**Hand-over after the customer visit: folding inspection quadcopter**

The customer supplies drones and maintenance to power utilities and inspection contractors. It wants a folding quadcopter with a stabilised three-sensor camera (wide, zoom and thermal) that one person can carry to a mast or roof. Its workshop fits accessories and repairs damaged aircraft, so the parts that get broken must come off with ordinary tools. It expects to take 3,000 a year.

What they need:

- Ready to fly at 1,750 g, and able to lift another 300 g of accessories.
- 38 minutes in the air on one charge, without accessories.
- Folded, it goes into a case pocket of 320 x 200 x 150 mm with the propellers on. The crew opens and folds it by hand, with no tools and no loose parts. A forgotten step must not let it fold in flight.
- The battery is changed by hand, with the aircraft standing on the ground.
- The camera looks straight down and 25° above the horizon, turns 90° to each side, and keeps the horizon level through 40° of roll either way.
- It senses obstacles ahead, behind, to both sides, above and below.
- Outdoor work from -20 to 50 °C, in rain, to IP43.

Their accessories are fixed. On top they need a USB-C port between two M2 threads 21 mm apart, and a second USB-C port for a parachute unit. Both must be covered when not in use.

This is a premium product. Flight time and picture quality sell it, but the customer compares repair prices, so cost still counts in whatever gets broken. Processes and suppliers are open.

The designer's answer:

## What the brief asks of each rotor

At 1,750 g plus 300 g, each rotor hovers at 2.05 × 9.81 / 4 = 5.0 N. Wind and control need at least twice that, so I design every arm for 13 N. The rotor stands 174 mm from its hinge, so the root sees 13 × 0.174 = 2.3 N m. The other hard limits are the case pocket and the flight time, and they pull against each other through propeller size.

## Fitting 302 mm propellers into a 200 mm pocket

| Choice | Taken | Alternative, and why it loses |
|---|---|---|
| Stowing | Arms fold along the hull on two levels | Fixed arms: 425 mm over the pods, even without propellers. Arms side by side on one level: two more 35 mm pods make 245 mm. |
| Propellers | 302 mm, blades on free pivots | 250 mm: induced power rises by 302/250, or 21%. Rigid 302 mm blades reach about 133 mm past the folded pods. |
| Camera place | Under an overhanging nose | Under the belly: the hull rises 76 mm and the folded height reaches about 206 mm. |
| Holding the arms | Sprung cam detent | Screw collars: a forgotten one leaves the arm free to fold. |

The front hinges stand at z 106 and the rear ones at z 49. Rear arms fold forward by 127°, then front arms fold back by 111° over them. Front and rear rotor axes are 313 mm apart at the pods. With the lean, about 10 mm is left between the discs in plan. The front rotors lean 10° out and 4° back, the rear ones 7° out.

## Energy and motors

Six pouch cells give 6 × 3.85 V × 5.6 Ah = 129 Wh. At an estimated 200 W in hover that lasts 39 minutes.

Each propeller sits directly on an outrunner of 370 rpm/V. The torque constant is 9.55/370 = 0.026 N m/A, so an estimated 0.24 N m at full thrust draws 9.3 A of the motor's 10 A. A margin of 7% is too thin on an estimate, so the propeller's torque must be measured before the winding is settled. The battery slides out rearward once two spring latches are pressed. Its nose stops against a bulkhead that holds the plug.

## Stopping the rotors from folding the arms

The leaning front rotor pushes 2.25 N outward and 0.89 N back. About the hinge that makes 2.25 × 84 + 0.89 × 152 = 325 N mm. With 0.24 N m of motor reaction, up to 0.57 N m tries to fold the arm.

Each hinge has two face cams and a coil spring. The spring rate is about 59 N/mm, and 2.1 mm of compression gives 123 N at either stop. The ramps rise 1.2 mm in 12°, so the torque is 123 × 1.2 / 0.209 = 0.70 N m before friction. With friction I expect release at about 1.3 N m, or 7.5 N by hand at the pod. The lobe tops slope away from a crest, which pushes an arm let go halfway toward a stop.

A flanged sleeve pressed into the fixed cam shuts the spring in. The frame takes none of the spring force, and the detent goes into the arm as one cartridge.

## Taking 2.3 N m into a plastic hull

The cartridge's two journals are about 14 mm apart, so each carries 2,260 / 14 = 160 N. One aluminium bridge ties the tops of both front pins; their lower ends stand in the hull. The rear pins stand in stacked lugs on one spar that runs under the battery.

The arms are channels, closed by bonded and screwed strips. The weakest section is the notch beside the knuckle where the leads leave. Simple bending gives 2,130 × 6.3 / 670 = 20 MPa there, and skew bending adds to it. That isn't a pass yet: the skew, the notch's stress peak and the fatigue strength of damp, warm nylon have to be worked out before the moulds are cut.

## Holding the picture still

Three direct-drive motors with hollow shafts turn yaw, roll and pitch. The head, about 103 g, is balanced on its pitch axis. The 0.007 N m pitch motor could hold it 6.9 mm out of balance.

The head hangs 14 mm ahead of the yaw axis. With the hull tilted 20° the head alone asks 0.103 × 9.81 × 0.014 × sin 20° = 0.005 N m of a 0.010 N m motor. Four silicone dampers aim at 30 Hz, against 65 rev/s in hover. Two pins catch the gimbal if a damper lets go. How much shake still reaches the zoom picture has to be measured.

## Seeing around, breathing and staying dry

Twelve small cameras look in pairs: one pair each ahead, behind, left, right, up and down. A range sensor looks down as well.

A blower draws air through two top vents, over the processor's heat sink and out at the tail. A baffle keeps intake and exhaust apart. The motor drives have their own finned sink behind the slotted front wall. Meshes back the hull's air openings. The front hinges sit in drained wells outside the dry hull, and the dry hull's own drains stay under 1 mm.

## Materials and processes at 3,000 aircraft a year

| Pieces | Material and process | What it asks of the shape |
|---|---|---|
| Hull, arms, strips, legs, blades | PA6-GF30, injection moulded | Draft and rounded inside corners; accurate holes in hull and arms drilled or reamed afterwards |
| Covers, nose bezel | PC-ABS, injection moulded | Thin shells with screw bosses |
| Battery case, cap, bulkhead | PC-ABS V0, injection moulded | Case and cap meet on a step for welding |
| Cell and lead guards | PC V0 sheet, die-cut | Flat outlines |
| Bridge, spar, propeller hubs, main heat sink, vision frame | Aluminium A380, die-cast | Draft; accurate seats and holes machined |
| Gimbal frames, head | Magnesium AZ91D, die-cast, conversion-coated and painted | Draft; accurate seats and holes machined before coating, as bare magnesium corrodes beside steel in rain |
| Cams | Sintered steel, hardened | Lobes that press straight |
| Hinge pins, motor shafts | Stainless 304, cold headed | One head or collar each |
| Hinge sleeves, stub axle | Stainless 303, turned | Diameters cut in one chucking |
| Motor bases, bell caps | Aluminium 6061-T6, turned | A base's bearing seats, or a cap's bore and spigot, cut in one chucking |
| Lenses; port covers and foot pads; dampers | PC; TPU; silicone, moulded | TPU and silicone barbs soft enough to strip or pull through |

Rotor stators and magnet rings, gimbal motors, bearings, cells, cameras, connectors and screws are bought.

## Leads, assembly and repair

Motor and light leads run inside the arm, round its knuckle and to a keyed plug. The gimbal harness passes through the hollow shafts and twists with them, so yaw has stops, at ±100°. The compass sits in the front right leg, away from battery current and gimbal magnets.

The power board and bulkhead go in through the battery bay. Then come the spar, rear arms and belly cover, the front arms with their bridge, the gimbal, the upper boards and the top cover. Propellers go on last.

Two screws free a pair of blades, and two more free a rear leg. A front leg holds an antenna, whose lead plugs in under the main heat sink. With leg and light board off, one clip frees the motor's bell. A front arm means removing the top cover, heat sink and bridge. A rear arm means removing the belly cover, driving out the pin and taking the plug apart, as only its bare contacts pass through the spar.

## Check against the brief

| Target | Verdict |
|---|---|
| 1,750 g | Missed. Estimate: battery 665 + hull 555 + arms 4 × 77 + rotors 4 × 50 + the gimbal's turning parts 157 = 1,885 g. Lighter castings are the first place to save: the gimbal frames and head are magnesium AZ91D, at a higher price, as aluminium would add about 33 g. The 135 g still too many must go. A weight budget must find them, and what the latches add. |
| 300 g payload | Met for hover, which needs roughly 6 N of each front rotor, as the accessory sits 76 mm ahead of centre, against an estimated 13 N. Not shown for wind and control: they need 2 × 6 = 12 N, also from a low pack. |
| 38 minutes | Missed. The 39 minutes empty the pack; a 20% landing reserve leaves 31. With it, hover may take only 129 × 0.8 × 60 / 38 = 163 W, and a bigger pack adds weight. Which may give way, the customer's 38 minutes or the 1,750 g? |
| 320 x 200 x 150 mm folded | Met: about 274 x 175 x 130 mm |
| Folding by hand, nothing to forget | Met in layout for opening and folding, not yet for the hold in flight; holding and release torque to be tested |
| Battery changed by hand | Met in layout, once the rear propellers are turned clear; about 7 N on each latch, to be tested |
| Camera angles | Travel met: 135° down, 45° up, ±100° yaw, ±45° roll. Leaning 20° into wind leaves 45 − 20 = 25° up, where a stop at 30° would leave only 10°. Rolled 45° and pitched fully up, the head passes about 1.5 mm under the yaw arm. To the side, a front leg can show in wide pictures; 25° up, the front arm crosses the view, so that picture is missed. May the pilot turn the nose to the target instead? |
| Sensing in six directions | Met in layout: six camera pairs, one each way. Their view past arms and turning blades is to be tested. |
| Repair with ordinary tools | Met for blades and rear legs. Front legs and arms need the hull opened. Missed for rear arms, whose plugs need a contact-release tool. They must become a type whose contacts a small screwdriver frees, if one for 10 A fits. |
| Accessory ports | Met: M2 inserts 21 mm apart, two covered USB-C sockets |
| IP43, -20 to 50 °C | To be tested. The motors are open to rain, and cold cells give less energy. The 4 in IP43 keeps out a 1 mm wire, but the bells' 5.5 mm holes, the arms' 2.2 mm air slots, the rear hinges' lead windows and the gaps beside the battery let one in. The slots need mesh, and the windows and gaps need foam seals; may the rating leave out the motors? Energy at -20 °C and the boards' heat at 50 °C have to be worked out. |
| Cost | Not costed. Arms, legs and blades must be priced as spares before release. |

The detent holds 0.70 against 0.57 N m before friction helps. That is too little over people's heads, so each hinge needs a sprung latch that snaps in as the arm opens and is thumbed free to fold it. It adds grams, and its strength and its room at the front wells and rear lugs have to be worked out.

Weak spots still open:

- The detent's spring works hard: about 840 MPa on the crests before curvature is counted, so it must be preset. Its life in folds has to be worked out with curvature included.
- At 18 V the motors reach only 6,660 rpm unloaded, so the full 13 N at 6,500 rpm needs a well-charged pack. The thrust left at 18 V must be worked out; if it is under 12 N, the winding or the propeller must change.

## Arms not yet locked, aircraft still too heavy

The model that follows has no latches yet, is 135 g too heavy and keeps the rear plugs that need a special tool. These three hold up its release, and so do the open points above and the customer's answers on flight time, the view to the side and IP43, as they decide moulds, castings and pack.

design.py (build123d, millimetres) builds the pieces and their assembly, and ends with product, the parts list, where each made piece names the folder of its shop programs. Its other words: bodies: what moves as one, the first standing still; joins: how the copies of a body hold; joints: a tree, each at 0 in the pose drawn; stops: copies that meet at the end of a range; followers: pushed along until they touch; springs: their two ends; cables: drawn only; order: each copy with the way it comes from, and how far; show: about six seconds of the product at work; limbs: a latch, tab or flap that bends as part of its piece; yearly: how many are made in a year; spec: the ratings, loads, sizes and flows of such a product; drives: what moves each axis; tools: tool points with their payload; balances: it walks, flies, swims or balances; tolerances: datums, sizes and fits that matter, by piece. Part 1 of 4:

FILE: design.py
"""Folding inspection quadcopter with a three-sensor gimbal camera. The nose points to -y, the aircraft's left is +x."""

import functools
import math
from types import SimpleNamespace

from build123d import *


SIDES = (1, -1)
UP, DOWN, AFT, FORE, LEFT, RIGHT = (0, 0, 1), (0, 0, -1), (0, 1, 0), (0, -1, 0), (1, 0, 0), (-1, 0, 0)
WALL, DRAFT, SLIDE_DRAFT, CAST_DRAFT, SHUT_OFF = 1.5, 1, 0.6, 2, 3
CORNER_R, ROOT_R, CREASE_R = 0.8, 0.5, 1.5  # inside corners of the mouldings: between walls, at the roots of ribs and bosses, and behind chamfers
PILOT, CLEAR, BOSS_D, WELL_D = 1.75, 2.6, 4.6, 5  # for thread-forming screws 2.2
DOWEL_D, DOWEL_HOLE, DOWEL_SLOT = 2, 2.1, 2.8  # moulded pins that locate the cameras' brackets
PITCH_OF = {1.6: 0.35, 2: 0.4, 3: 0.5}
BOARD_T, HEAVY_BOARD_T, LAMP_BOARD_T = 1.2, 1.6, 1

# Central body
RIM_Z, DECK_Z, FLOOR_Z, BELLY_Z = 104, 93.8, 29.8, 21
NOSE_Y, TAIL_Y, MOUTH_Y, GRILLE_Y = -125, 76, 58, -62
TUB = [(30.2, -64.5), (36.6, -57), (37.8, TAIL_Y)]
NOSE = [  # half outlines from the rim down
    (RIM_Z, [(42.5, NOSE_Y), (53, -90), (53, -66), (32, -53)]),
    (97.5, [(42, NOSE_Y), (52.8, -90), (52.8, -66), (32, -53)]),
    (91, [(29.5, NOSE_Y), (52.4, -89), (52.4, -66), (32, -53)]),
    (88, [(28.8, -113), (50, -85), (50.5, -66), (32, -53)]),
    (84, [(28.2, -98), (44, -79), (45, -66), (32, -53)]),
    (77, [(27, -64.2), (31, -62), (32, -59), (29, -53)]),
]
BAY_HALF, BAY_Z, ROOF_Z = 24.3, 100.3, 102.5  # gimbal bay
TUNNEL_Y, TUNNEL_HALF, TUNNEL_Z = -60.4, 34.9, (32.5, 91.1)  # battery bay at its front end
GUIDE_Z, GUIDE_RAMP_Y, KEY_RAIL_Z = 66, 42, 50  # the lower rail meets the key of a battery that is upside down
LEDGE_Z, CHEEK_Z, ARM_WINDOW = 90, 80.6, (33, -88.5, -55)
GRILLE_PITCH, GRILLE_ROWS = 4.4, ((38, 48), (50.5, 62), (67, 73.5))
GRILLE_SEAM, GRILLE_DIMPLES = (22, 78.5), [(19, 75.5), (18, 28.5)]
GRILLE_MESH, EXHAUST_MESH, ROOF_MESH, BELLY_MESH, EXHAUST_Z = (41, 39, 0.4), (37, 9.2, 0.4), (28, 26.4, 0.2), (41, 4.2, 0.2), (95.2, 102.8)
BUMPER, DRAINS = (-46, 40), [(35.5, -119.5, 94.8), (38.5, -91.5, 87.4)]
WELL_DRAINS, NOSE_DRAIN, FINE_DRAIN = [(28.5, -68.5, CHEEK_Z), (28.5, -75, CHEEK_Z)], (29, -109.8, 88.5), 0.9
LIP_Y, LIP_H, LIP_GAP = -29, 0.95, 19  # the top cover's lip runs aft from here, and leaves out the exhaust
BELLY_SCREWS = [(24, -52), (-24, -52), (15, 8), (-15, 8), (0, 51)]
BELLY_SEAT_Z = 21.5
COVER_SCREWS = [(18, -83, ROOF_Z), (-18, -83, ROOF_Z), (32.2, 70, DECK_Z), (-32.2, 70, DECK_Z)]
DECK_SLOT, FLOOR_HOLE, ROOF_SLOT = (-9, 21, -49.5, -40), (17, -44), (7.5, -66)  # cable ways
MOTOR_PLUG_AT, PLUG_NOSE, PLUG_HEAD, SOCKET_Z = (32.1, -45.4), (1.7, 7), (2.8, 8, 7.5), (79.5, 90.7)  # a front arm's plug; a rear arm's is its mirror image under the floor

# Top cover: half outlines from the rim up to the crown, each with its share of the wall across and down
COVER = [
    ((1, 0), [(42.5, NOSE_Y, RIM_Z), (53, -90, RIM_Z), (53, -58, RIM_Z), (36.9, -30, RIM_Z), (37.5, 34, RIM_Z), (37.8, TAIL_Y, RIM_Z)]),
    ((1, 0.4), [(41.5, -124.7, 111), (52.6, -89.8, 114), (52.6, -58.2, 114), (36.6, -30.2, 114.5), (37.2, 34, 114), (37.6, 75.8, 107)]),
    ((0.5, 0.9), [(39, -123.5, 113.5), (50, -88.5, 116.5), (50, -59.5, 116.5), (34, -31, 117), (34.5, 34, 116.5), (35, 74, 109.5)]),
    ((0.2, 1), [(25, -116, 116.5), (40, -86, 118), (38, -62, 118.5), (24, -33, 119.5), (24, 34, 119.3), (24, 69, 114.5)]),
    ((0, 1), [(12, -96, 120.5), (18, -84, 120.5), (18, -64, 120.5), (13, -35, 120.5), (13.5, 34, 120.5), (11, 61, 120.5)]),
]
CROWN_Z = 120.5
TONGUE = [(-134.6, 98), (-133, 107), (-128.5, 114.2), (-117, 116)]  # side view of the cover's nose
TONGUE_HALF = (15.3, 25.2)
VENT, VENT_Z = [(24, -97), (35, -93), (35, -79), (23, -68)], 115.2
PORTS = {"mount": (-76, 26, 12), "parachute": (-15, 15, 10)}  # y, width and length of each port's cover
PORT_OPENING, MOUNT_SCREW_X = (6, 3), 10.5
TETHER_Y, TETHER_D, TETHER_LIFT = -5.6, 1.6, 3.3
BEACON_Y = 54

# Belly cover
BELLY_BOTTOM, BELLY_CHAMFER = 15.5, 5
STUBS = [(28, 18, 12), (28.5, -41, 14)]
BELLY_SLOT_Y = (-62.5, -60.3)

# Nose bezel and vision cameras
STEREO_X, STEREO_Z, BEZEL_Y, BRACKET_Y = 31, 103.2, -135, -124.5
BEZEL = [(15.4, 97.8), (19.5, 93.5), (29, 90.8), (43, 97.5), (43.3, 106), (39, 113.6), (24.2, 113.6)]
BEZEL_DEPTHS = (9.3, 9, 6, 3.5, 3.5, 4, 6.5)  # how far each corner runs forward before it turns in
BEZEL_FACE = [(22.5, 100), (24.5, 96.6), (29.5, 94.6), (39.5, 99.2), (39.6, 105.5), (36.4, 110.6), (27, 110.6)]
BEZEL_SCREW, BRACKET_EAR, EAR_DOWEL, SHELF_Z = (23.2, 100.7), (34, -115, 99), (31, -119.2), (102.9, 104.1)
EYE, EYE_LENGTH, PANE_D, SMALL_PANE_D, PANE_T, LENS_RING = 8, 7.5, 9, 7, 0.6, 12.4  # camera module and its windows
NEST, BARREL_WAY = EYE / 2 + 0.05, 8  # half the seat that locates a camera, and the hole round its barrel
SIDE_EYES, SIDE_EYE_Z, UP_EYE, REAR_EYE = (-24, 38), 108.2, (29.3, 23, 110), (23, 65.9, 99.3)
FRAME_Z, FRAME_X, SIDE_SEAT_X = 101.5, (25.6, 33.4), 27
FRAME_SCREWS, FRAME_DOWELS = [(30, -10), (-30, -10), (30, 52), (-30, 52)], [(30, 3), (-30, 46)]
DOWN_EYES, RANGER_Y, RANGER, DOWN_Z, DOWN_T = (-46, 4), -21, (10, 14), 24.3, 1.5
DOWN_SCREWS, DOWN_DOWELS = [(9, -35), (-9, -7)], [(0, -35), (0, -7)]

# Boards and cooling
POWER_Y, POWER_Z, POWER_SIZE, POWER_HOLES = -50, 61.8, (58.5, 56), (25.5, 24.3)
BULKHEAD_SEAT_Y = -46.8
CORE_Y, CORE_Z, CORE_SIZE, CORE_HOLES = -11, 98.5, (50, 94), (22, 43)
CORE_TAIL, CORE_SCREW, CORE_WAY = 12, (-12, -9), (0, -31, 8)  # the strip behind the heat sink, the screw that holds the board while it is wired, and the way up from the belly
SINK_Z, BLOWER_Y, BLOWER, FIN_PITCH, FINS = 102.2, -32, 38, 3.8, 11
SOC, SOC_Y, PAD_T = (30, 36, 2), 8, 0.5
BLOWER_SCREWS, SINK_WINDOW = [(15.5, -15.5), (-15.5, 15.5)], 30  # the window under the blower saves weight
OUTLET_X, BAFFLE_Y, DUCT_FILM, DUCT_Y = (-10.5, 7), -4, (40, 46, 0.2), 5  # a baffle across the hull parts the blower's inlet from the exhaust
FLIGHT_Y, FLIGHT_Z, FLIGHT_SIZE, GEL_PADS, GEL_D = -103.5, 106.5, (46, 32), (14, 13.8), 4
BALLAST = (23, 19, 3)  # with it the flight controller floats at about 30 Hz, half the rotors' speed in hover
GNSS_Y, GNSS_Z, CAN, CAN_X, CAN_Y = -101, 112, (19, 18, 2.4), 10.5, -108

# Battery
PACK_Y, CAP_Y, PACK_HALF, PACK_Z, PACK_WALL, PACK_STEP = -36, 72, 29.6, (32.3, 90.9), 1.4, 0.7
PACK_CHAMFER, PANEL_DEPTH = (2.5, 3.5), 0.35
CELL, CELLS, CELL_Y = (8.6, 90, 54), 6, -23.5  # the foam on the stack's faces lets it swell by 8 %
CELL_X, TAB_Z = [(k - (CELLS - 1) / 2) * CELL[0] for k in range(CELLS)], 11
FACE_FOAM, EDGE_FOAM, END_FOAM = (60, 46, 3.6), (44, 50, 1.8), (44, 28, 4.4)
CELL_GUARD, TAB_SLOT, GUARD_RIBS = (53, 55, 2), (2, 14), (-18, -6, 6)
PACK_BOARD_Y, PACK_BOARD_SIZE, PACK_BOARD_HOLES, PACK_WELL = -29.4, (52, 50), [(21, 20), (-21, -20)], 2.15
PLUG_Z = 62
PACK_GATE_Z, GATE_RELIEF = 50, 7  # the bulkhead has a hole opposite the gate on the battery's nose
LATCH_X, LATCH_Y, LATCH_Z, LATCH_T, HOOK_Y, HOOK_X = 35.5, (22, 69), (68, 84), (2.7, 1.8), (47, 53.5), 37.8  # about 7 N on each pad frees the hooks

# Arms. The rows are: distance from the hinge, half width, and top, crease and bottom measured from the knuckle's top.
FRONT = SimpleNamespace(
    hinge=(43, -72, 106), pod=(195, -156, 87), lean=(10, 4), fold=111, stow=(4, 90), leg_lean=10, leg_clock=155, leg_top=18.5, rib_angle=40, seam=25,
    rows=[(6.9, 7.5, -0.3, -4.7, -10.6), (15, 7.7, -0.5, -5.2, -11.4), (23, 8, -1.2, -6.6, -18.3), (156, 7.5, -20.6, -24.8, -34.2)])
REAR = SimpleNamespace(
    hinge=(48.5, 37, 49), pod=(175, 156, 48), lean=(7, 0), fold=-127, stow=(0, 91), leg_lean=0, leg_clock=180, leg_top=14, rib_angle=28, seam=44.5,
    rows=[(6.9, 7.5, -0.3, -4.7, -10.6), (17, 7.7, -0.3, -5, -11), (27, 8, -0.5, -5.6, -18), (156, 7.5, -4.7, -8.6, -17.6)])
ARM_WALL, STRIP_T, STRIP_SPAN, STRIP_SCREWS = 1.4, 1.2, (28, 155), (37, 86, 134)
NECK_T, NOTCH_DROP = 4.7, 6.6  # under the knuckle's top: the neck's hollow and its notch
NECK_HALF, NECK_RUN_OUT = 2.9, (28, 7)  # half the hollow's width, and how far from the hinge and from the middle the neck's thick walls run out
PHASE_D, TWIN_D, COAX_D, LEAD_PITCH, LEAD_DROP = 1.5, 1.1, 0.8, 1.55, 7.6  # the leads lie one under the other, the first so far under the knuckle's top
ARM_VENT, ARM_SLOTS, REAR_PANEL, REAR_STUDS = (139, 153), (142.5, 149.5), (82, 110), (123.5, 128.5)
POD_BLEND = [(153.2, 0, 0), (155.5, 0.3, 0.45), (157.3, 0.95, 1.5), (161, 3, 1.5)]  # from the hinge: how far the beam swells sideways and upward into the pod
POD_D, POD_DEPTH, POD_CHAMFER, LEG_TIP, PAD_R, PAD_H, LAMP_Z = 35, 18.4, 3, 10.5, 14, 2.5, -10
WEB_Z, FLANGE_Z, FLANGE_D, LEG_SCREW_R, LEAD_R = (-7, -5), (-16.5, -15), 29.7, 12, 13.4  # inside the pod

# Fold hinges, measured from the knuckle's top
PIN_D, PIN_TOP, PIN_LENGTH, PIN_HEAD, PIN_PLAY, PIN_PRESS = 5, 5.8, 25.5, (7, 1.5), 0.05, 0.06
KNUCKLE_R, KNUCKLE_H, KNUCKLE_BORE, TUBE_R, COLLAR_H, STOP_H, STOP_X = 10.5, 15, 12, 8.3, 3.2, 2.5, 4
CAM_D, CAM_TOP, CAM_DISC, CAM_KEY, CAM_KEYWAY, KEYWAY_DEPTH, TANG = KNUCKLE_BORE - 0.05, 2.35, (0.9, 1.6), (0.8, 6.85), (0.88, 7), 6.1, (9.5, 4)
FIXED_BORE, SLEEVE_PRESS, SLIDING_BORE, KEY_ANGLES = 7, 0.04, 7.15, [22.5 + 45 * k for k in range(4)]
# The greased detent presses an open arm on its stop with 0.7 N m and lets go at 1.3; full thrust tries to fold it with 0.6.
LOBE_H, LOBE_RAMP, LOBE_HALF, LOBE_CREST, LOBE_GRIP = 1.2, 12, 26, 0.45, 0.4
SPRING_D, SPRING_WIRE, SPRING_FITTED, SPRING_FREE = 11.5, 1.8, 9.1, 11.2  # EN 10270-1 DH wire; the free length holds after presetting
BRIDGE_SCREWS = [(21, 0), (0, 0), (-21, 0)]
WELL, WELL_WALL, LID_T = [(25.4, -108.6), (45, -108.6), (50.6, -89.7), (50.6, -58.7), (49.5, -56.8), (25.4, -56.8)], 1.2, 1.2  # the wet, drained room round each front hinge
LEAD_X, SEAL_X = (31.2, 29.85), (28.2, 33)  # where the phases and the thin leads leave it, and the notch for their seal
LUG_R, LUG_Y, LUG_Z, SPAR_Y = 11, (17, 54), (28.8, 56.3), (14.2, MOUTH_Y)
SPAR_SCREWS, SPAR_Z, SPAR_EAR = [(24, 18), (-24, 18), (24, 50), (-24, 50)], 23.2, (47, 60, 63)  # the ear: y and z of its screw, and its top
SPAR_RIBS, SPAR_CUT, GUARD_X, GUARD_Z = (-9.5, -1, 7.5), (19, 47), (30.7, 32.4), 46  # the wall between the rear leads and the battery

# Rotors, measured up from the pod's rim
BELL_D, BELL_Z, RING_Z, RING_BORE, BELL_GROOVES = 35, 15.5, (0.5, 11.3), 32.6, (12, 13.6)
STATOR_D, STATOR_Z, STATOR_BORE, MOTOR_PCD = 28, (0.5, 10.5), 12, 19
SHAFT_D, BEARING_684, BEARING_Z, CAP_WEB_Z = 4, (4, 5.6, 9, 4), (-6.5, 6.5), 12.4
BEARING_SEATS = (BEARING_684[2] - 0.01, BEARING_684[2] + 0.02)  # the lower bearing is pressed into the base; the upper one comes on the shaft, slides in and is bonded
PIVOT_R, HUB_Z, PLATE_T, POST_D, PROP_D = 10, (17.3, 21), 1.5, 5, 302
CAMBER, ROTOR_THRUST = 0.045, 13  # a rotor lifts 4.5 N at 3900 rpm with 0.085 N m, and nearly 13 N at 6500 with 0.24
BLADE_SWING = (-127, 131)  # back to the bell, and forward to the hub
BLADE = [  # distance from the pivot, chord, thickness, pitch angle and sweep
    (3, 7.6, 2.8, 0, 0), (8, 8, 2.8, 1, 0), (14, 11.5, 2.7, 9, -0.5), (23, 20, 2.6, 17, -1.8), (38, 27, 2.5, 19.5, -3), (62, 27.5, 2.2, 16.5, -3),
    (88, 24.5, 1.9, 13, -2.4), (112, 20, 1.6, 11, -2), (128, 15, 1.4, 9.5, -2.4), (137, 10, 1.2, 9, -3.6), (PROP_D / 2 - PIVOT_R, 4.5, 1.1, 9, -5)]

# Gimbal
YAW_Y, PLATE_Z, PITCH_Y, GIMBAL_Z, ROLL_Y = -106, 91.3, -120, 44.5, -85.5
DAMPERS = [(19.3, -116), (-19.3, -116), (19.3, -92), (-19.3, -92)]
CATCH_AT, CATCH_D, CATCH_HOLE, CATCH_TRAVEL = (18.4, -104), 4.8, 6.8, 1.5  # the pins that catch the gimbal if a damper lets go
YAW_REACH, ROLL_REACH, PITCH_RANGE = 100, 45, (-135, 45)  # to the stops
BIG_MOTOR, SMALL_MOTOR, GIMBAL_PCD, MOTOR_WEB = (22, 8), (19, 8), 11, 1.4
YAW_LUG, PITCH_STOP = (12, 1.4), (10.5, 25, 2, 5)  # half angle and depth; radius, angle, diameter and length of a dowel
LOW_HEAD = (2.8, 0.5)  # JCIS 10-70 no. 0 type 2: the motors' screws stay in their wells, clear of the rolled camera head
CUP_D, CUP_FLOOR, STRUT_HALF = 25.6, 3, 7.2
STRUT = [(-96, 88), (-92, 88), (-72.3, 60), (-72.3, 52), (-84.5, 52), (-84.5, 69), (-96, 81.5)]
YOKE_X, YOKE_T, HUB_D = 34.5, 3.2, 22.4
HEAD = (27, 21.2, -18.5, 15.5, 24.5)  # half width, half height, and the face, seam and back from the pitch axis, on which it balances
LENSES = {"wide": (-9, 11, 14, 8), "thermal": (-9, -9, 19, 11), "zoom": (13.2, 0, 20, 13)}  # x, z, ring, window
HEAD_SCREWS = [(23, 16.5), (23, -16.5), (-22.6, 14.5), (-22.6, -14.5)]
CARRIER_Y, CARRIER_SCREWS = -11.9, [(8, 16), (8, -16), (-21.8, 5)]
BEARING_688 = (8, 10.6, 16, 5)
GIMBAL_BOARD_Y, GIMBAL_BOARD_Z, GIMBAL_BOARD_SIZE, GIMBAL_BOARD_HOLES = -94, 96, (29, 52), [(0, 22.5), (0, -22.5)]
HEAD_BOARD_Y, HEAD_BOARD_SIZE, HEAD_BOARD_HOLES = 17.3, (38, 20), [(15.5, 0), (-15.5, 0)]


# ---------------------------------------------------------------- shapes that many pieces use

CUT, COMMON = Mode.SUBTRACT, Mode.INTERSECT
ALONG_X = Plane.YZ  # sketches in (y, z)
ALONG_Y = Plane((0, 0, 0), x_dir=(1, 0, 0), z_dir=FORE)  # sketches in (x, z); heights run toward -y


def tan(degrees):
    return math.tan(math.radians(degrees))


def polar(r, degrees):
    return r * math.cos(math.radians(degrees)), r * math.sin(math.radians(degrees))


def circle_of(count, r, start=0):
    return [polar(r, start + 360 * k / count) for k in range(count)]


def both(half):
    """A whole outline from its half on +x."""
    return [*half, *((-p[0], *p[1:]) for p in reversed(half))]


def oblong(x0, x1, y0, y1):
    return [(x0, y0), (x1, y0), (x1, y1), (x0, y1)]


def corners(x, y):
    return oblong(-x, x, -y, y)


def neighbours(points):
    return zip(points[-1:] + points[:-1], points, points[1:] + points[:1])


def inset(points, by):
    """The outline moved inward in its first two coordinates."""
    turn = math.copysign(1, sum(a[0] * b[1] - b[0] * a[1] for a, b, _ in neighbours(points)))
    moved = []
    for a, b, c in neighbours(points):
        u, v = (Vector(p[1] - q[1], q[0] - p[0]).normalized() * turn for p, q in ((a, b), (b, c)))
        step = (u + v) * (by / (1 + u.dot(v)))
        moved.append((b[0] + step.X, b[1] + step.Y, *b[2:]))
    return moved


def edges_through(points, r=0):
    """The edges of a closed outline through points in space, with corners of radius r (one for all, or one each)."""
    bends = []
    for (a, b, c), radius in zip(neighbours([Vector(p) for p in points]), r if isinstance(r, list) else [r] * len(points)):
        u, v = (a - b).normalized(), (c - b).normalized()
        half = math.radians(u.get_angle(v)) / 2
        reach = min(radius / math.tan(half), 0.48 * (a - b).length, 0.48 * (c - b).length)
        bends.append((b + u * reach, b + (u + v).normalized() * reach * (1 - math.sin(half)) / math.cos(half), b + v * reach) if radius else (b,))
    edges = []
    for _, bend, following in neighbours(bends):
        edges += [Edge.make_three_point_arc(*bend)] if len(bend) == 3 else []
        edges.append(Edge.make_line(bend[-1], following[0]))
    return edges


def outline(points, r=0):
    return Wire(edges_through(points, r))


def level(points, z):
    return [(x, y, z) for x, y in points]


def facet(a, b):
    """The ruled face between two edges: a true plane where they lie in one."""
    p, q, u, v = a @ 0, a @ 1, b @ 1, b @ 0
    flat = a.geom_type == GeomType.LINE and abs((q - p).cross(v - p).normalized().dot(u - p)) < 1e-8
    return Face(Wire.make_polygon([p, q, u, v])) if flat else Face.make_surface_from_curves(a, b)


def lofted(outlines, r=0, plane=Plane.XY):
    """A ruled loft through outlines that have the same number of corners."""
    rings = [edges_through(points, r) for points in outlines]
    sides = [facet(a, b) for below, above in zip(rings, rings[1:]) for a, b in zip(below, above)]
    return plane * Solid(Shell([Face(Wire(rings[0])), *sides, Face(Wire(rings[-1]))]))


def cove(*edges):
    """The round face from the first edge to the third, in place of the crease between them."""
    leans = [math.cos(math.radians((edge % 0).get_angle(edge % 1)) / 2) for edge in edges]
    poles = [[edge @ 0, edge @ 0 + (edge % 0) * ((edge @ 1 - edge @ 0).length / 2 / lean), edge @ 1] for edge, lean in zip(edges, leans)]
    return Face.make_bezier_surface(poles, [[1, lean, 1] for lean in leans])


def eased(outlines, r, reach):
    """A ruled loft whose creases are rounded. The round runs out so far to each side of an inner outline: one reach for each."""
    def toward(points, others, by):
        share = by / min((Vector(q) - Vector(p)).length for p, q in zip(points, others))
        return edges_through([Vector(p) + (Vector(q) - Vector(p)) * share for p, q in zip(points, others)], r)

    first = ring = edges_through(outlines[0], r)
    sides = []
    for below, crease, above, by in zip(outlines, outlines[1:], outlines[2:], reach):
        start, end = toward(crease, below, by), toward(crease, above, by)
        sides += [*map(facet, ring, start), *map(cove, start, edges_through(crease, r), end)]
        ring = end
    last = edges_through(outlines[-1], r)
    return Solid(Shell([Face(Wire(first)), *sides, *map(facet, ring, last), Face(Wire(last))]))


def slab(points, z0, z1, draft=0, r=0, plane=Plane.XY):
    """The outline at z0, extruded to z1; it narrows by the draft on the way."""
    if not draft:
        return plane * Solid.extrude(Face(outline(level(points, z0), r)), (0, 0, z1 - z0))
    return lofted([level(points, z0), level(inset(points, abs(z1 - z0) * tan(draft)), z1)], r, plane)


def slab_y(points, y0, y1, draft=0, r=0):
    return slab(points, -y0, -y1, draft, r, ALONG_Y)


def slab_x(points, x0, x1, draft=0, r=0):
    return slab(points, x0, x1, draft, r, ALONG_X)


def block(x0, x1, y0, y1, z0, z1):
    return slab(oblong(x0, x1, y0, y1), z0, z1)


def peg(at, way, d, length, draft=0):
    """A round peg or hole, d across at its start; it narrows by the draft, or widens by a negative one."""
    plane = Plane(at, z_dir=way)
    return Solid.make_cone(d / 2, d / 2 - length * tan(draft), length, plane) if draft else Solid.make_cylinder(d / 2, length, plane)


def turned(profile):
    """A solid of revolution about z, from (radius, z) points."""
    return Solid.revolve(Face(outline([(r, 0, z) for r, z in profile])), 360, Axis.Z)


def sector(r0, r1, a0, a1, z):
    inner, outer = ([(*polar(r, a), z) for a in (a0, (a0 + a1) / 2, a1)] for r in (r0, r1))
    return Wire([Edge.make_three_point_arc(*outer), Edge.make_line(outer[2], inner[2]), Edge.make_three_point_arc(*inner[::-1]), Edge.make_line(inner[0], outer[0])])


def wedge(r0, r1, a0, a1, z0, z1):
    return Solid.extrude(Face(sector(r0, r1, a0, a1, z0)), (0, 0, z1 - z0))


def paired(*solids):
    """The solids and their mirror images on the other side of the aircraft."""
    return [*solids, *(s.mirror(Plane.YZ) for s in solids)]


def faces_at(shape, edges):
    """For each of the edges, the shape's faces that meet there, each with the edge as it runs round that face."""
    sides = {edge: [] for edge in edges}
    for face in shape.faces():
        for edge in (edge for edge in face.edges() if edge in sides):
            sides[edge].append((face, edge))
    return {edge: pair for edge, pair in sides.items() if len(pair) == 2}


def inside_corners(shape, *features):
    """The shape's sharp inside corners that lie on or in one of the features."""
    def within(point, feature, box):
        return all(low - 0.01 < v < high + 0.01 for low, v, high in zip(box.min, point, box.max)) and feature.is_inside(point, 1e-3)

    boxes = [feature.bounding_box(optimal=False) for feature in features]
    near = [edge for edge in shape.edges() if any(within(edge @ 0.5, *pair) for pair in zip(features, boxes))]
    return ShapeList(edge for edge, ((a, way), (b, _)) in faces_at(shape, near).items() if a.normal_at(way @ 0.5).cross(b.normal_at(way @ 0.5)).dot(way % 0.5) < -0.45)


def runs_of(edges):
    """The edges, sorted into runs without a kink."""
    runs = []
    for edge in edges:
        joined = [run for run in runs if any((edge @ a - other @ b).length < 0.01 and abs((edge % a).dot(other % b)) > 0.85 for other in run for a in (0, 1) for b in (0, 1))]
        runs = [run for run in runs if run not in joined] + [[edge, *sum(joined, [])]]
    return runs


def swept_rounds(shape, edges, shortest=9, r=ROOT_R):
    """Rounds of radius r, swept along the open runs of inside corners between lofted walls. Each runs out at its ends."""
    sides = faces_at(shape, edges)

    def section(run, path, along):
        turn = 1 if sum(path @ 0) < sum(path @ 1) else -1
        share = 0.5 + turn * (along / path.length - 0.5)
        point, way = path @ share, turn * (path % share)
        n, m = (face.normal_at(point) for face, _ in sides[min(run, key=lambda edge: edge.distance_to(point))])
        n, m = (n, m) if n.cross(m).dot(way) > 0 else (m, n)
        size = r * math.sin(math.pi / 2 * min(1, 0.05 + (min(along, path.length - along) - 0.6) / 1.8))
        centre, root = point + (n + m) * (size / (1 + n.dot(m))), point - (n + m).normalized() * 0.3
        arc = [centre - side.normalized() * (size + 0.03) for side in (n, n + m, m)]
        return Wire([Edge.make_three_point_arc(*arc), Edge.make_line(arc[2], root), Edge.make_line(root, arc[0])])

    paths = [(run, path) for run in runs_of(edges) for path in Wire.combine(run, 0.01) if path.length > shortest and not path.is_closed]
    return [Solid.make_loft([section(run, path, 0.6 + (path.length - 1.2) * k / count) for k in range(count + 1)]) for run, path in paths for count in [round(path.length / 0.7)]]


def rounded(room, mouth, r=CORNER_R):
    """A room with all its edges rounded but those of its mouth."""
    open_face = room.faces().sort_by(Axis((0, 0, 0), mouth))[-1]
    sharp = [edge for edge, ((a, _), (b, _)) in faces_at(room, room.edges()).items() if open_face not in (a, b) and a.normal_at(edge @ 0.5).get_angle(b.normal_at(edge @ 0.5)) > 10]
    return room.fillet(r, sharp)


def add_rooted(features, r=ROOT_R):
    """Adds ribs or bosses, and rounds their roots."""
    add(features)
    fillet(inside_corners(solid(), *features), r)


def screw_bosses(*groups, root=ROOT_R):
    """Adds bosses with pilot holes. A group is: seats, the way from a seat into its boss, the boss's height and the hole's depth."""
    bosses = [peg(at, way, BOSS_D, height, -DRAFT) for seats, way, height, _ in groups for at in seats]
    add_rooted(bosses, root) if root else add(bosses)
    add([peg(at, way, PILOT + 0.05, depth, SLIDE_DRAFT) for seats, way, _, depth in groups for at in seats if depth], mode=CUT)


def dowel_posts(*groups):
    """Adds posts that end in a locating pin. A group is: seats, the way from a seat into its post, and the post's height."""
    add_rooted([peg(at, way, DOWEL_D + 1.4, height, -DRAFT) for seats, way, height in groups for at in seats])
    add([peg(at, -Vector(way), DOWEL_D, 1.3, DRAFT) for seats, way, _ in groups for at in seats])


def bore(at, way, d, depth, finish="drill", blind=False):
    """A hole that is drilled, reamed or tapped after moulding or casting; it starts on the face at `at`."""
    return SimpleNamespace(at=Vector(at), way=Vector(way), d=d, depth=depth, finish=finish, blind=blind, drill=round(d - PITCH_OF[d], 2) if finish == "tap" else d,
                           run_out=3 * PITCH_OF[d] if finish == "tap" else 0)


def drill_holes(holes):
    cuts = [peg(h.at - h.way * 0.3, h.way, h.d, h.depth + (0.3 if h.blind else 0.8)) for h in holes]
    cuts += [facing(h.at, h.way) * turned([(0, 0), (h.drill / 2, 0), (h.drill / 2, h.depth + h.run_out), (0, h.depth + h.run_out + 0.3 * h.drill)]) for h in holes if h.blind]
    add(cuts, mode=CUT)


def dowel_holes(spots, z):
    """A round hole for the first pin, and for the second a slot that points at it."""
    (x0, y0), (x1, y1) = spots
    slot = slab(corners(DOWEL_SLOT / 2, DOWEL_HOLE / 2), 0, 2, r=DOWEL_D / 2)
    return [peg((x0, y0, z), UP, DOWEL_HOLE, 2), Location((x1, y1, z), (0, 0, math.degrees(math.atan2(y1 - y0, x1 - x0)))) * slot]


def between(rows, x):
    """The row at x, on straight lines through the rows."""
    a, b = next(((a, b) for a, b in zip(rows, rows[1:]) if x <= b[0]), rows[-2:])
    return [p + (q - p) * (x - a[0]) / (b[0] - a[0]) for p, q in zip(a, b)]


def facing(at, way, x_dir=None):
    return Plane(at, x_dir=x_dir, z_dir=way).location


# ---------------------------------------------------------------- central body and covers

def side_x(y):
    """Half the body's width at y."""
    return between([(y, x) for x, y in TUB[1:]], y)[1]


def tub(wall, z0, z1, tail=TAIL_Y):
    return slab(inset(both([*TUB[:2], (side_x(tail), tail)]), wall), z0, z1, r=3 - wall)


def nose(wall=0):
    """The overhanging nose with its shoulders, or the room inside it."""
    lifts = [bool(wall), 0.4 * wall, 0.8 * wall, wall, wall, 1.2 * wall]
    rows = [level(inset(both(half), wall * share), z + lift) for (z, half), lift, share in zip(NOSE, lifts, (0.9, 1, 1.05, 0.7, 0.5, 0.4))]
    return eased(rows, 3 - wall, [CORNER_R] * 4) if wall == WALL else lofted(rows, 3 - wall)


def gimbal_bay(grow=0):
    return slab_y(oblong(-BAY_HALF - grow, BAY_HALF + grow, 0, BAY_Z + grow), GRILLE_Y + grow, -150, -SLIDE_DRAFT)


def tunnel(grow=0):
    """The battery bay, which widens toward its mouth."""
    def section(y, half):
        spread = (y - TUNNEL_Y) * tan(SLIDE_DRAFT) + grow
        return level(oblong(-half - spread, half + spread, TUNNEL_Z[0] - spread, TUNNEL_Z[1] + spread), grow - y)
    return lofted([section(TUNNEL_Y, TUNNEL_HALF - 3.2), section(TUB[1][1] + 0.7, TUNNEL_HALF), section(TAIL_Y + 20, TUNNEL_HALF)], 0, ALONG_Y)


def bay_roof_z(y):
    """The underside of the gimbal bay's roof at y."""
    return BAY_Z + (GRILLE_Y - y) * tan(SLIDE_DRAFT)


def mouth_chamfer():
    floor = TUNNEL_Z[0] - (MOUTH_Y - TUNNEL_Y) * tan(SLIDE_DRAFT)
    return slab_x([(MOUTH_Y - 3, floor + 0.5), (MOUTH_Y + 1, floor - 1.5), (MOUTH_Y + 1, floor + 0.5)], 0.8 - TUNNEL_HALF, TUNNEL_HALF - 0.8)


def roof_z(y):
    return TUNNEL_Z[1] + (y - TUNNEL_Y) * tan(SLIDE_DRAFT)


def bay_x(y):
    """Half the battery bay's width at y."""
    return TUNNEL_HALF + (y - TUNNEL_Y) * tan(SLIDE_DRAFT)


def upper_room(wall=WALL):
    """All that lies over the deck, the gimbal bay's roof and the cheeks."""
    sink = WALL - wall
    inner = inset(both([(TUB[0][0], GRILLE_Y - 1), *TUB[1:]]), wall)
    over_deck = slab(inner, DECK_Z - sink, RIM_Z + 1, -SLIDE_DRAFT, 1.5)
    bay_walls = slab(oblong(-BAY_HALF - 0.7 - wall, BAY_HALF + 0.7 + wall, -150, GRILLE_Y + wall), ROOF_Z - sink, 70, -SLIDE_DRAFT)
    bay_end = slab(inset(both(TUB), sink - 0.1), DECK_Z - sink, 70, -SLIDE_DRAFT)
    return over_deck.fuse(nose(wall).cut(bay_end, block(-60, 60, -150, 0, 70, CHEEK_Z - sink))).cut(bay_walls)


def lower_room(wall=WALL):
    inner = inset(both([(BAY_HALF + 0.1, GRILLE_Y), (BAY_HALF + 0.1, TUB[0][1]), *TUB[:2], (side_x(MOUTH_Y), MOUTH_Y)]), wall)
    return slab(inner, BELLY_Z, FLOOR_Z + WALL - wall, DRAFT, 1.5)


def pillar_pockets():
    """Hollow the front corners from the battery bay, between the power board's bosses and the rails."""
    x0, x1, y = BAY_HALF + 1.6, TUNNEL_HALF - 3.7, TUB[0][1] + WALL
    spans = [(POWER_Z - POWER_HOLES[1] + 3.2, KEY_RAIL_Z - 2), (KEY_RAIL_Z + 2, GUIDE_Z - 2), (GUIDE_Z + 2, POWER_Z + POWER_HOLES[1] - 3.2)]
    return paired(*(rounded(lofted([level(oblong(x0 - 0.1, x1, z0, z1), -TUNNEL_Y - 0.1), level(oblong(x0, x0 + 1.4, z0 + 0.1, z1 - 0.1), -y)], 0, ALONG_Y), AFT, ROOT_R) for z0, z1 in spans))


def arm_windows():
    x, y0, y1 = ARM_WINDOW
    return paired(slab([(x, y0), (60, y0), (60, y1), (side_x(y1) + 0.2, y1), (side_x(y1) + 0.2, y1 - 2.6), (x, y1 - 7)], LEDGE_Z, RIM_Z + 1, -DRAFT))


def spar_notches():
    return paired(block(TUNNEL_HALF - 0.8, 45, SPAR_Y[0] - 0.2, MOUTH_Y + 1, BELLY_Z - 1, LUG_Z[1]), block(GUARD_X[0] - 0.3, TUNNEL_HALF, SPAR_Y[0] - 0.2, MOUTH_Y - 1.7, BELLY_Z - 1, TUNNEL_Z[0]))


def nose_notch():
    return slab(oblong(-38, 38, -130, BRACKET_Y + 4.2), 96.5, RIM_Z + 1, -DRAFT)


def pack_half(y):
    return PACK_HALF + (y - PACK_Y) * tan(SLIDE_DRAFT)


def front_slots():
    return [slab_y(oblong(k * GRILLE_PITCH - 0.8, k * GRILLE_PITCH + 0.8, *z), GRILLE_Y - 1, TUNNEL_Y) for z, most in zip(GRILLE_ROWS, (4, 4, 3)) for k in range(-most, most + 1)]


def tail_holes():
    """Exhaust slots, and the rear cameras' windows."""
    slots = [slab_y(oblong(x - 1.65, x + 1.65, *EXHAUST_Z), TAIL_Y - 2, TAIL_Y + 1) for x in ((k - 3.5) * GRILLE_PITCH for k in range(8))]
    return slots + paired(*(peg((REAR_EYE[0], TAIL_Y - depth, REAR_EYE[2]), AFT, d, 3) for d, depth in ((SMALL_PANE_D - 1, 2), (SMALL_PANE_D + 0.1, PANE_T))))


def grille_marks():
    """The seam round the grille, and the dimples in its corners."""
    x, top = GRILLE_SEAM
    panel = oblong(-x, x, BELLY_Z + 1.2, top)
    seam = slab_y(panel, GRILLE_Y - 1, GRILLE_Y + 0.3, r=3) - slab_y(inset(panel, 0.5), GRILLE_Y - 1, GRILLE_Y + 0.3, r=2.5)
    return [seam, *paired(*(peg((x, GRILLE_Y + 0.4, z), FORE, 2.8, 2, -10) for x, z in GRILLE_DIMPLES))]


def rim_rebate():
    return tub(0.7, RIM_Z - LIP_H - 0.15, RIM_Z + 1) & Compound(paired(block(LIP_GAP - 0.3, 60, LIP_Y - 0.3, TAIL_Y, DECK_Z, RIM_Z + 1)))


def well_walls():
    """They part the left hinge's well from the dry hull, up to the bridge. The leads leave through a notch in the rear one."""
    (x, front), (front_x, _), *_, (_, rear) = WELL
    top = FRONT.hinge[2] + STOP_H
    inboard = slab(oblong(x, x + 1, front, rear), top, DECK_Z - 0.5, -SLIDE_DRAFT)
    behind = slab(oblong(x, side_x(rear) - 0.4, rear - WELL_WALL, rear), top, LEDGE_Z - 0.5, -SLIDE_DRAFT).cut(tunnel(0.1), slab(oblong(*SEAL_X, rear - 4, rear + 2), DECK_Z, top + 1, -SLIDE_DRAFT))
    ahead = slab(oblong(x, 60, front, front + WELL_WALL), top, CHEEK_Z, -SLIDE_DRAFT) & nose(WALL / 2).cut(block(0, 60, -150, 0, RIM_Z, top)).fuse(slab(oblong(0, front_x, front - 2, front + 3), top, RIM_Z, -SLIDE_DRAFT))
    return [inboard, *behind.solids(), *ahead.solids()]


def deck_ribs():
    """The baffle's part under the processor board and the vision frame, notched for the supply's wires, and a kerb round the cable slot."""
    end, steps = side_x(BAFFLE_Y) - 1, ((8, CORE_Z - 1.4), (CORE_SIZE[0] / 2 + 0.3, CORE_Z - 0.15))
    baffle = slab(oblong(-end, end, BAFFLE_Y - 0.55, BAFFLE_Y + 0.55), FRAME_Z - 0.2, DECK_Z - 0.5, -DRAFT).cut(*(slab(oblong(-x, x, BAFFLE_Y - 2, BAFFLE_Y + 2), z, FRAME_Z, -DRAFT) for x, z in steps))
    return [baffle, slab(inset(oblong(*DECK_SLOT), -1.1), DECK_Z + 1, DECK_Z - 0.5, -DRAFT, 3)]


def latch_window():
    return slab_x(oblong(HOOK_Y[0] - 0.5, HOOK_Y[1] + 0.5, LATCH_Z[0] + 2, LATCH_Z[1] - 2), TUNNEL_HALF, 40)


def drains():
    """The hinges' wells drain freely. Drains of the dry hull stay under 1 mm."""
    ahead, *in_wells = DRAINS + WELL_DRAINS
    return paired(*(peg((x, y, z + 4), DOWN, d, 8, SLIDE_DRAFT) for spots, d in ((in_wells, 2.1), ([ahead, NOSE_DRAIN], FINE_DRAIN + 0.08)) for x, y, z in spots))


def ear_hole():
    return peg((TUNNEL_HALF + 0.5, *SPAR_EAR[:2]), LEFT, 2.4, 5)


def plug_places():
    """Each arm's plug stands on the deck or hangs under the floor."""
    x, y = MOTOR_PLUG_AT
    return [Pos(s * x, y, POWER_Z) * Rot(turn, 0, 0) * Pos(0, 0, DECK_Z - POWER_Z) for turn in (0, 180) for s in SIDES]


def roof_openings():
    """The dampers' and the screws' holes, four windows and a cable slot in the gimbal bay's roof."""
    screws = [at[:2] for at in COVER_SCREWS[:2]] + both([CATCH_AT])
    holes = [peg((x, y, ROOF_Z + 1), DOWN, d, 5) for spots, d in ((DAMPERS, 4), (screws, CLEAR)) for x, y in spots]
    windows = [Pos(x, YAW_Y + 2 + y) * slab(corners(5.5, 5), BAY_Z - 1, ROOF_Z + 1, r=1.5) for x, y in corners(7.2, 6.8)]
    return [*holes, *windows, Pos(ROOF_SLOT) * slab(corners(5.5, 0.45), BAY_Z - 1, ROOF_Z + 1)]


def bay_openings():
    """In the battery bay's deck: the cover screws' holes, the cable slot and the front plugs' slots. In its floor: the rear plugs' slots and a cable way."""
    plugs = [place * slab(inset(corners(*PLUG_NOSE), -0.3), 1, -4) for place in plug_places()]
    deck = [peg((x, y, z + 1), DOWN, CLEAR, 4) for x, y, z in COVER_SCREWS[2:]] + [slab(oblong(*DECK_SLOT), TUNNEL_Z[1] - 1, DECK_Z + 2, -DRAFT, 2)]
    return deck + plugs[:2], [*plugs[2:], peg((*FLOOR_HOLE, FLOOR_Z - 1), UP, 8, 5)]


PIN_SEATS = [bore((s * FRONT.hinge[0], FRONT.hinge[1], FRONT.hinge[2] - KNUCKLE_H), DOWN, PIN_D + 0.1, 5.1, blind=True) for s in SIDES]


def make_central_body(drilled=True):
    (hinge_x, hinge_y, hinge_z), pin_seat = FRONT.hinge, PIN_SEATS[0].at
    with BuildPart() as body:
        add([tub(0, BELLY_Z, RIM_Z), nose()])
        add([slab_y(oblong(-45, 45, 0, roof_z(MOUTH_Y) - 0.1), MOUTH_Y, TAIL_Y + 1, -SLIDE_DRAFT), upper_room(), rounded(lower_room(), DOWN), rounded(tunnel(), AFT), rounded(gimbal_bay(), FORE)], mode=CUT)
        fillet(inside_corners(body.part, block(-40, 40, GRILLE_Y, TAIL_Y, DECK_Z - 0.1, DECK_Z + 0.1)), CORNER_R)
        grip_mark = slab_x([(-64, 77), (-59, 77), (-61.5, 72)], 28, 40) - tub(0.4, 70, 80)
        add([*arm_windows(), *spar_notches(), nose_notch(), rim_rebate(), mouth_chamfer(), *front_slots(), *tail_holes(), *paired(latch_window(), ear_hole(), grip_mark)], mode=CUT)
        # the battery's rails, the upper one ramped out to the wall at the mouth; rows are y, the rail's inner face and half its thickness
        rails = {GUIDE_Z: [(y, pack_half(y) + 0.25, t) for y, t in ((TUNNEL_Y - 0.3, 1.1), (GUIDE_RAMP_Y, 0.6))] + [(MOUTH_Y - 0.5, bay_x(MOUTH_Y) + 0.1, 0.5)],
                 KEY_RAIL_Z: [(y, pack_half(y) + 0.6, t) for y, t in ((TUNNEL_Y - 0.3, 1.2), (SPAR_Y[0] - 1, 0.55))]}
        guides = [lofted([level(oblong(x, side_x(y) - 0.8, z - t, z + t), -y) for y, x, t in rows], 0, ALONG_Y) & tub(0.6, BELLY_Z, RIM_Z) for z, rows in rails.items()]
        # the bumpers of the folded rear arms, the ribbed seats of the front hinges, their wells' walls, the service panel and the sill under it
        bumper = slab_x(oblong(BUMPER[0] - 2.2, BUMPER[0] + 2.2, BUMPER[1] - 2.2, BUMPER[1] + 2.2), 36, 39.6, 12, 1)
        ribs = [slab(rib, LEDGE_Z - 0.5, CHEEK_Z - 0.5, -DRAFT) for rib in (oblong(BAY_HALF + 1.2, 55, hinge_y - 0.6, hinge_y + 0.6), oblong(hinge_x - 0.6, hinge_x + 0.6, hinge_y - 22, hinge_y + 9))]
        seats = [peg(pin_seat, DOWN, 9.6, 13, -DRAFT), *(Pos(hinge_x, hinge_y) * slab(corners(*size), pin_seat.Z, LEDGE_Z - 1, -DRAFT) for size in ((TUBE_R, 0.58), (0.58, TUBE_R)))]
        in_cheek = seats[0].fuse(*seats[1:], *ribs, peg(BRACKET_EAR, DOWN, BOSS_D, 12, -DRAFT), peg((*EAR_DOWEL, BRACKET_EAR[2]), DOWN, DOWEL_D + 1.4, 12, -DRAFT)) & nose(WALL / 2)
        add([*paired(*guides, bumper, *in_cheek.solids(), *well_walls(), peg((*EAR_DOWEL, BRACKET_EAR[2]), UP, DOWEL_D, 1.3, DRAFT)),
             slab_y(oblong(-20.5, 20.5, BELLY_Z + 2.5, GRILLE_ROWS[0][0] - 2.5), GRILLE_Y + 0.5, GRILLE_Y - 0.6, 20, 1.5), block(-BAY_HALF - 0.5, BAY_HALF + 0.5, GRILLE_Y - 0.9, GRILLE_Y + 0.5, BELLY_Z, BELLY_Z + 1)])
        # rounds at the roots of the rails and the wells' inboard walls, and through the cheeks but for the rib that runs out forward
        roots = [block(TUNNEL_HALF, 37, TUB[1][1] + 5, SPAR_Y[0] - 5, KEY_RAIL_Z - 2, GUIDE_Z + 2), block(BAY_HALF, WELL[0][0], WELL[0][1] + 5, GRILLE_Y - 5, ROOF_Z - 0.1, ROOF_Z + 0.1)]
        fillet(inside_corners(body.part, *paired(*roots)), ROOT_R)
        cheek = nose(WALL / 2) & block(WELL[0][0] + 1, 60, NOSE_Y, GRILLE_Y + 2, CHEEK_Z - 1, ROOF_Z - 0.1).cut(block(hinge_x - 1, hinge_x + 1, hinge_y - 22, hinge_y - 8, CHEEK_Z, LEDGE_Z))
        behind = block(BAY_HALF, SEAL_X[0] - 1, GRILLE_Y + 1, WELL[-1][1] - 1, DECK_Z + 1, hinge_z)
        add(paired(*swept_rounds(body.part, inside_corners(body.part, cheek, behind), 5)))
        add_rooted(deck_ribs())
        dowel_posts((level(FRAME_DOWELS, FRAME_Z), DOWN, 8.2), (level(DOWN_DOWELS, DOWN_Z), UP, FLOOR_Z - DOWN_Z + 0.5))
        screw_bosses(([(x, hinge_y + y, hinge_z + STOP_H) for x, y in BRIDGE_SCREWS], DOWN, 6.5, 5.8),
                     ([(x, CORE_Y + y, CORE_Z) for x, y in (*corners(*CORE_HOLES), CORE_SCREW)], DOWN, 5.2, 5.8),
                     (level(FRAME_SCREWS, FRAME_Z), DOWN, 8.2, 7.5),
                     ([(x, POWER_Y - HEAVY_BOARD_T, POWER_Z + z) for x, z in corners(*POWER_HOLES)], FORE, 9.3, 8.5),
                     (level(BELLY_SCREWS, BELLY_SEAT_Z), UP, FLOOR_Z - BELLY_SEAT_Z + 0.5, 8),
                     (level(SPAR_SCREWS, SPAR_Z), UP, FLOOR_Z - SPAR_Z + 0.5, 6.4),
                     (level(DOWN_SCREWS, DOWN_Z), UP, FLOOR_Z - DOWN_Z + 0.5, 6))
        add([*paired(peg(pin_seat, DOWN, PIN_D - 0.6, PIN_SEATS[0].depth, DRAFT), peg(BRACKET_EAR, DOWN, PILOT + 0.05, 5.5, SLIDE_DRAFT)), *pillar_pockets(), *roof_openings(), *sum(bay_openings(), []), *drains(),
             *grille_marks()], mode=CUT)
        if drilled:
            drill_holes(PIN_SEATS)
    return body.part


def cover_skin(wall=0):
    rows = [[(x, y, z - down * wall - (wall and not down)) for x, y, z in inset(both(half), across * wall)] for (across, down), half in COVER]
    radii = [3 - wall, 16, 16, 16, 0, 3 - wall, 3 - wall, 0, 16, 16, 16, 3 - wall]
    return eased([*rows, inset(rows[-1], 2)], radii, [CORNER_R, CORNER_R, CORNER_R, ROOT_R]) if wall == WALL else lofted(rows, radii)


def tongue_profile(wall=0, half=30):
    (y0, z0), *_, (y1, z1) = TONGUE
    return slab_x(inset([(y0, z0 - 9), *TONGUE[1:], (y1 + 8, z1), (y1 + 8, z0 - 9)], wall), -half, half, r=[0, 9 - wall, 4 - wall, 0, 0, 0])


def tongue(wall=0):
    """The cover's nose, which reaches down between the lens housings."""
    ((y0, z0), *_, (y1, z1)), (low, high) = TONGUE, TONGUE_HALF
    if wall:
        return tongue_profile(wall) & slab(oblong(1.2 - high, high - 1.2, y0, y1 + 1), z0 - 2, z1, DRAFT)
    between_housings = slab_y(both([(low, z0), (high, z1), (high, z1 + 2)]), y0 - 2, y1)
    return tongue_profile() & between_housings.fuse(block(-high - 0.2, high + 0.2, NOSE_Y + 0.05, y1, STEREO_Z + 5, z1 + 1))


def cover_windows():
    x, y0, _ = ARM_WINDOW
    return paired(slab(oblong(x + 5, 60, y0, -32), FRONT.hinge[2] + STOP_H + 0.2, RIM_Z - 1, -SHUT_OFF))


def vent_outline(side, by=0):
    return inset([(side * x, y) for x, y in VENT], by)


def vent_wells():
    return [rounded(slab(vent_outline(s), VENT_Z, CROWN_Z + 1, -5, 1), UP, ROOT_R) for s in SIDES]


def side_eye_holes():
    return [hole for y in SIDE_EYES for hole in (peg((34.5, y, SIDE_EYE_Z), LEFT, SMALL_PANE_D - 1, 30), peg((side_x(y) - 0.3, y, SIDE_EYE_Z), LEFT, SMALL_PANE_D + 0.1, 30, -8))]


def bracket_notch():
    return slab(oblong(-36.5, 36.5, NOSE_Y - 0.3, NOSE_Y + 3), STEREO_Z + 5, RIM_Z - 1, -SHUT_OFF)

def make_top_cover():
    with BuildPart() as cover:
        pads = [slab_x(oblong(y - 5.6, y + 5.6, RIM_Z + 0.1, SIDE_EYE_Z + 5), side_x(y) - 1, side_x(y) + 0.8, 8, 1.5) for y in SIDE_EYES]
        lip = slab(inset(both([at[:2] for at in COVER[0][1]]), 0.85), RIM_Z - LIP_H, RIM_Z, r=[0] * 5 + [2.15] * 2 + [0] * 5) & block(LIP_GAP, 60, LIP_Y, TAIL_Y, DECK_Z, RIM_Z)
        add([cover_skin(), tongue(), *paired(peg((*UP_EYE[:2], CROWN_Z - 1), DOWN, 12.5, 5.4, -12), *pads, lip)])
        add([cover_skin(WALL), tongue(WALL), *cover_windows(), bracket_notch()], mode=CUT)
        add_rooted(paired(peg((MOUNT_SCREW_X, PORTS["mount"][0], CROWN_Z - 6), UP, 6, 6 - WALL / 2, -DRAFT)))  # bosses for the accessory's inserts
        # screw bosses, ribs, the air baffle, the walls behind the arms' windows, the antenna's seat and the floors of the air intakes
        posts = [peg(at, UP, BOSS_D - 0.1, 30, -SLIDE_DRAFT) for at in COVER_SCREWS]
        ribs = [(side_x(y) - 3.2, side_x(y) - 0.9, y, RIM_Z) for y in (8, 60)] + [(0, 21, BAFFLE_Y, SINK_Z + WALL + 10.4), (DUCT_FILM[0] / 2 + 0.5, side_x(BAFFLE_Y) - 0.9, BAFFLE_Y, RIM_Z + 0.6)]
        well_y, lid_top = WELL[-1][1], FRONT.hinge[2] + STOP_H + LID_T
        posts += paired(*(slab(oblong(x0, x1, y - 0.5, y + 0.5), z, CROWN_Z, -SLIDE_DRAFT) for x0, x1, y, z in [*ribs, (35.3, 53, well_y - 0.5, lid_top + 0.2)]),
                        slab(oblong(35.3, 36.3, well_y + 0.35, -29.5), RIM_Z, CROWN_Z, -SLIDE_DRAFT), slab(oblong(35.4, 36.2, well_y - 0.5, well_y + 1), lid_top + 0.3, CROWN_Z, -SLIDE_DRAFT))
        posts += [slab(oblong(x - 0.5, x + 0.5, GNSS_Y - 7, GNSS_Y + 8), GNSS_Z + 4, CROWN_Z, -DRAFT) for x in (-7, 0, 7)]
        posts += [slab(vent_outline(s, -1.3), VENT_Z - 1, CROWN_Z, -DRAFT, 2) for s in SIDES]
        add((posts[0].fuse(*posts[1:]) & cover_skin(WALL / 2).fuse(block(-36.4, 36.4, -100, 75, DECK_Z, RIM_Z))).solids())
        # their roots are rounded, but for the intakes' corners and low outboard sides, and where the windows' walls run into the skin
        plain = paired(*(peg((x, y, RIM_Z), UP, 6, 20) for x, y in VENT), block(VENT[1][0], 60, VENT[0][1], VENT[-1][1], RIM_Z, CROWN_Z), block(36, 60, LIP_Y - 11, LIP_Y, RIM_Z, CROWN_Z), block(30, 60, LIP_Y - 1, LIP_Y + 1, RIM_Z, CROWN_Z))
        add(swept_rounds(cover.part, inside_corners(cover.part, cover_skin(WALL / 2) & block(-60, 60, GNSS_Y - 8, BAFFLE_Y + 2, RIM_Z + 1, CROWN_Z).cut(*plain))))
        # air intakes, ports, the beacon's hole and the cameras' windows
        add([*vent_wells(), *(slab(vent_outline(s, 1.5), VENT_Z - 2, VENT_Z + 1, r=1) for s in SIDES),
             *(Pos(0, y) * slab(corners(*PORT_OPENING), CROWN_Z - 2, CROWN_Z + 1, r=2.5) for y, *_ in PORTS.values()), *paired(peg((MOUNT_SCREW_X, PORTS["mount"][0], CROWN_Z), DOWN, 3, 5)),
             peg((0, BEACON_Y, CROWN_Z - 2), UP, 8, 3), *(peg(at, UP, PILOT + 0.1, 14, SLIDE_DRAFT) for at in COVER_SCREWS),
             *paired(peg((*UP_EYE[:2], CROWN_Z), DOWN, PANE_D + 0.1, 1 + PANE_T), peg((*UP_EYE[:2], CROWN_Z), DOWN, BARREL_WAY, 5), *side_eye_holes()),
             *(peg((0, y + TETHER_Y, CROWN_Z), DOWN, TETHER_D + 0.1, 2) for y, *_ in PORTS.values())], mode=CUT)
    return cover.part


def belly_skin(wall=0):
    plan = both([*TUB[:2], (side_x(MOUTH_Y), MOUTH_Y)])
    flat = both([(x - BELLY_CHAMFER + 1, y + BELLY_CHAMFER - 1) for x, y in TUB[:2]] + [(side_x(MOUTH_Y) - BELLY_CHAMFER, MOUTH_Y - 22)])
    rows = [level(inset(plan, wall), BELLY_Z + bool(wall)), level(inset(plan, 0.1 + wall), BELLY_Z - 1.2 + 0.5 * wall), level(inset(flat, 0.4 * wall), BELLY_BOTTOM + wall)]
    return eased([*rows, inset(rows[-1], 1)], 3 - wall, [0.3, 0.4]) if wall == WALL else lofted(rows, 3 - wall)


def belly_wells():
    return [peg((x, y, BELLY_SEAT_Z - WALL), DOWN, WELL_D, 6, -DRAFT) for x, y in BELLY_SCREWS]


def make_belly_cover():
    with BuildPart() as cover:
        add([belly_skin(), *paired(*(slab(oblong(x - 2.8, x + 2.8, y - 3.5, y + 3.5), BELLY_BOTTOM + 1, z, 6, 1.8) for x, y, z in STUBS))])
        add([belly_skin(WALL), *paired(*(slab(oblong(x - 1.4, x + 1.4, y - 2, y + 2), BELLY_BOTTOM + 2, z + WALL, 4, 0.6) for x, y, z in STUBS))], mode=CUT)
        add_rooted((Compound([peg((x, y, BELLY_SEAT_Z), DOWN, WELL_D + 2.4, 6, -DRAFT) for x, y in BELLY_SCREWS]) & belly_skin(WALL / 2)).solids())
        # screw wells, air slots along the front edge, and windows for the downward sensors
        add([*belly_wells(), *(peg((x, y, BELLY_SEAT_Z), DOWN, CLEAR, 2) for x, y in BELLY_SCREWS),
             *(slab(oblong(k * 3.6 - 1, k * 3.6 + 1, *BELLY_SLOT_Y), BELLY_BOTTOM - 1, BELLY_Z) for k in range(-5, 6)),
             *(peg((0, y, BELLY_BOTTOM), UP, d, depth) for y in (*DOWN_EYES, RANGER_Y) for d, depth in ((PANE_D + 0.1, PANE_T), (BARREL_WAY, 2)))], mode=CUT)
    return cover.part


def lens_housing(wall=0):
    turn = [(x, z, depth - NOSE_Y - 0.8 * wall) for (x, z), depth in zip(inset(BEZEL, 0.25 + wall), BEZEL_DEPTHS)]
    return lofted([level(inset(BEZEL, wall), -NOSE_Y - bool(wall)), turn, level(inset(BEZEL_FACE, 0.4 * wall), -BEZEL_Y - wall)], 2.4 - wall, ALONG_Y)


def chin_room(grow=0):
    return slab_y(oblong(-21, 21, BEZEL[1][1] + 1.3 - grow, TONGUE[0][1] + 0.6), NOSE_Y + 1, TONGUE[0][0] + 1.8 - grow, SHUT_OFF)


def make_nose_bezel():
    chin_z, (chin_y, top_z) = BEZEL[1][1], TONGUE[0]
    with BuildPart() as bezel:
        add(paired(lens_housing(), peg((STEREO_X, BEZEL_Y, STEREO_Z), FORE, LENS_RING, 0.7, 40)))
        add(slab_y(oblong(-21.5, 21.5, chin_z - 0.1, top_z - 0.1), NOSE_Y, chin_y, SLIDE_DRAFT))
        add([*paired(lens_housing(1.3)), chin_room()], mode=CUT)
        screw_bosses(([(s * BEZEL_SCREW[0], BRACKET_Y, BEZEL_SCREW[1]) for s in SIDES], FORE, 9.5, 8), root=0)
        add(paired(peg((STEREO_X, BEZEL_Y, STEREO_Z), AFT, BARREL_WAY, 3), peg((STEREO_X, BEZEL_Y + PANE_T, STEREO_Z), FORE, PANE_D + 0.1, 2)), mode=CUT)
    return bezel.part


def port_tab(port):
    """The outline of the tab that a finger nail gets under."""
    edge = PORTS[port][2] / 2
    return oblong(-3.5, 3.5, edge - 2, edge + 2.8)


def make_port_cover(port):
    """Lifted by its tab until the tether's barb stops it, then turned aside."""
    _, width, length = PORTS[port]
    r, end = TETHER_D / 2, -WALL - TETHER_LIFT
    with BuildPart() as cover:
        add([slab(corners(width / 2, length / 2), 0, 2.2, 25, 3), slab(inset(corners(*PORT_OPENING), -0.05), 0, -1.3, r=2.55)])  # the plug is squeezed by 0.05 a side
        add([slab(port_tab(port), 1, 2.2, 5, 1.5), block(-3.5, 3.5, length / 2 - 2, length / 2, 0, 1)])
        add(Pos(0, TETHER_Y) * turned([(0, end - 1.4), (0.6, end - 1.4), (r + 0.45, end - 0.3), (r + 0.45, end), (r, end), (r, 0), (1.8, 0), (1.3, 1.6), (0, 1.6)]))
        add(slab(corners(4.65, 1.75), -1.3, 0.7, 1, 1.6), mode=CUT)
    return cover.part
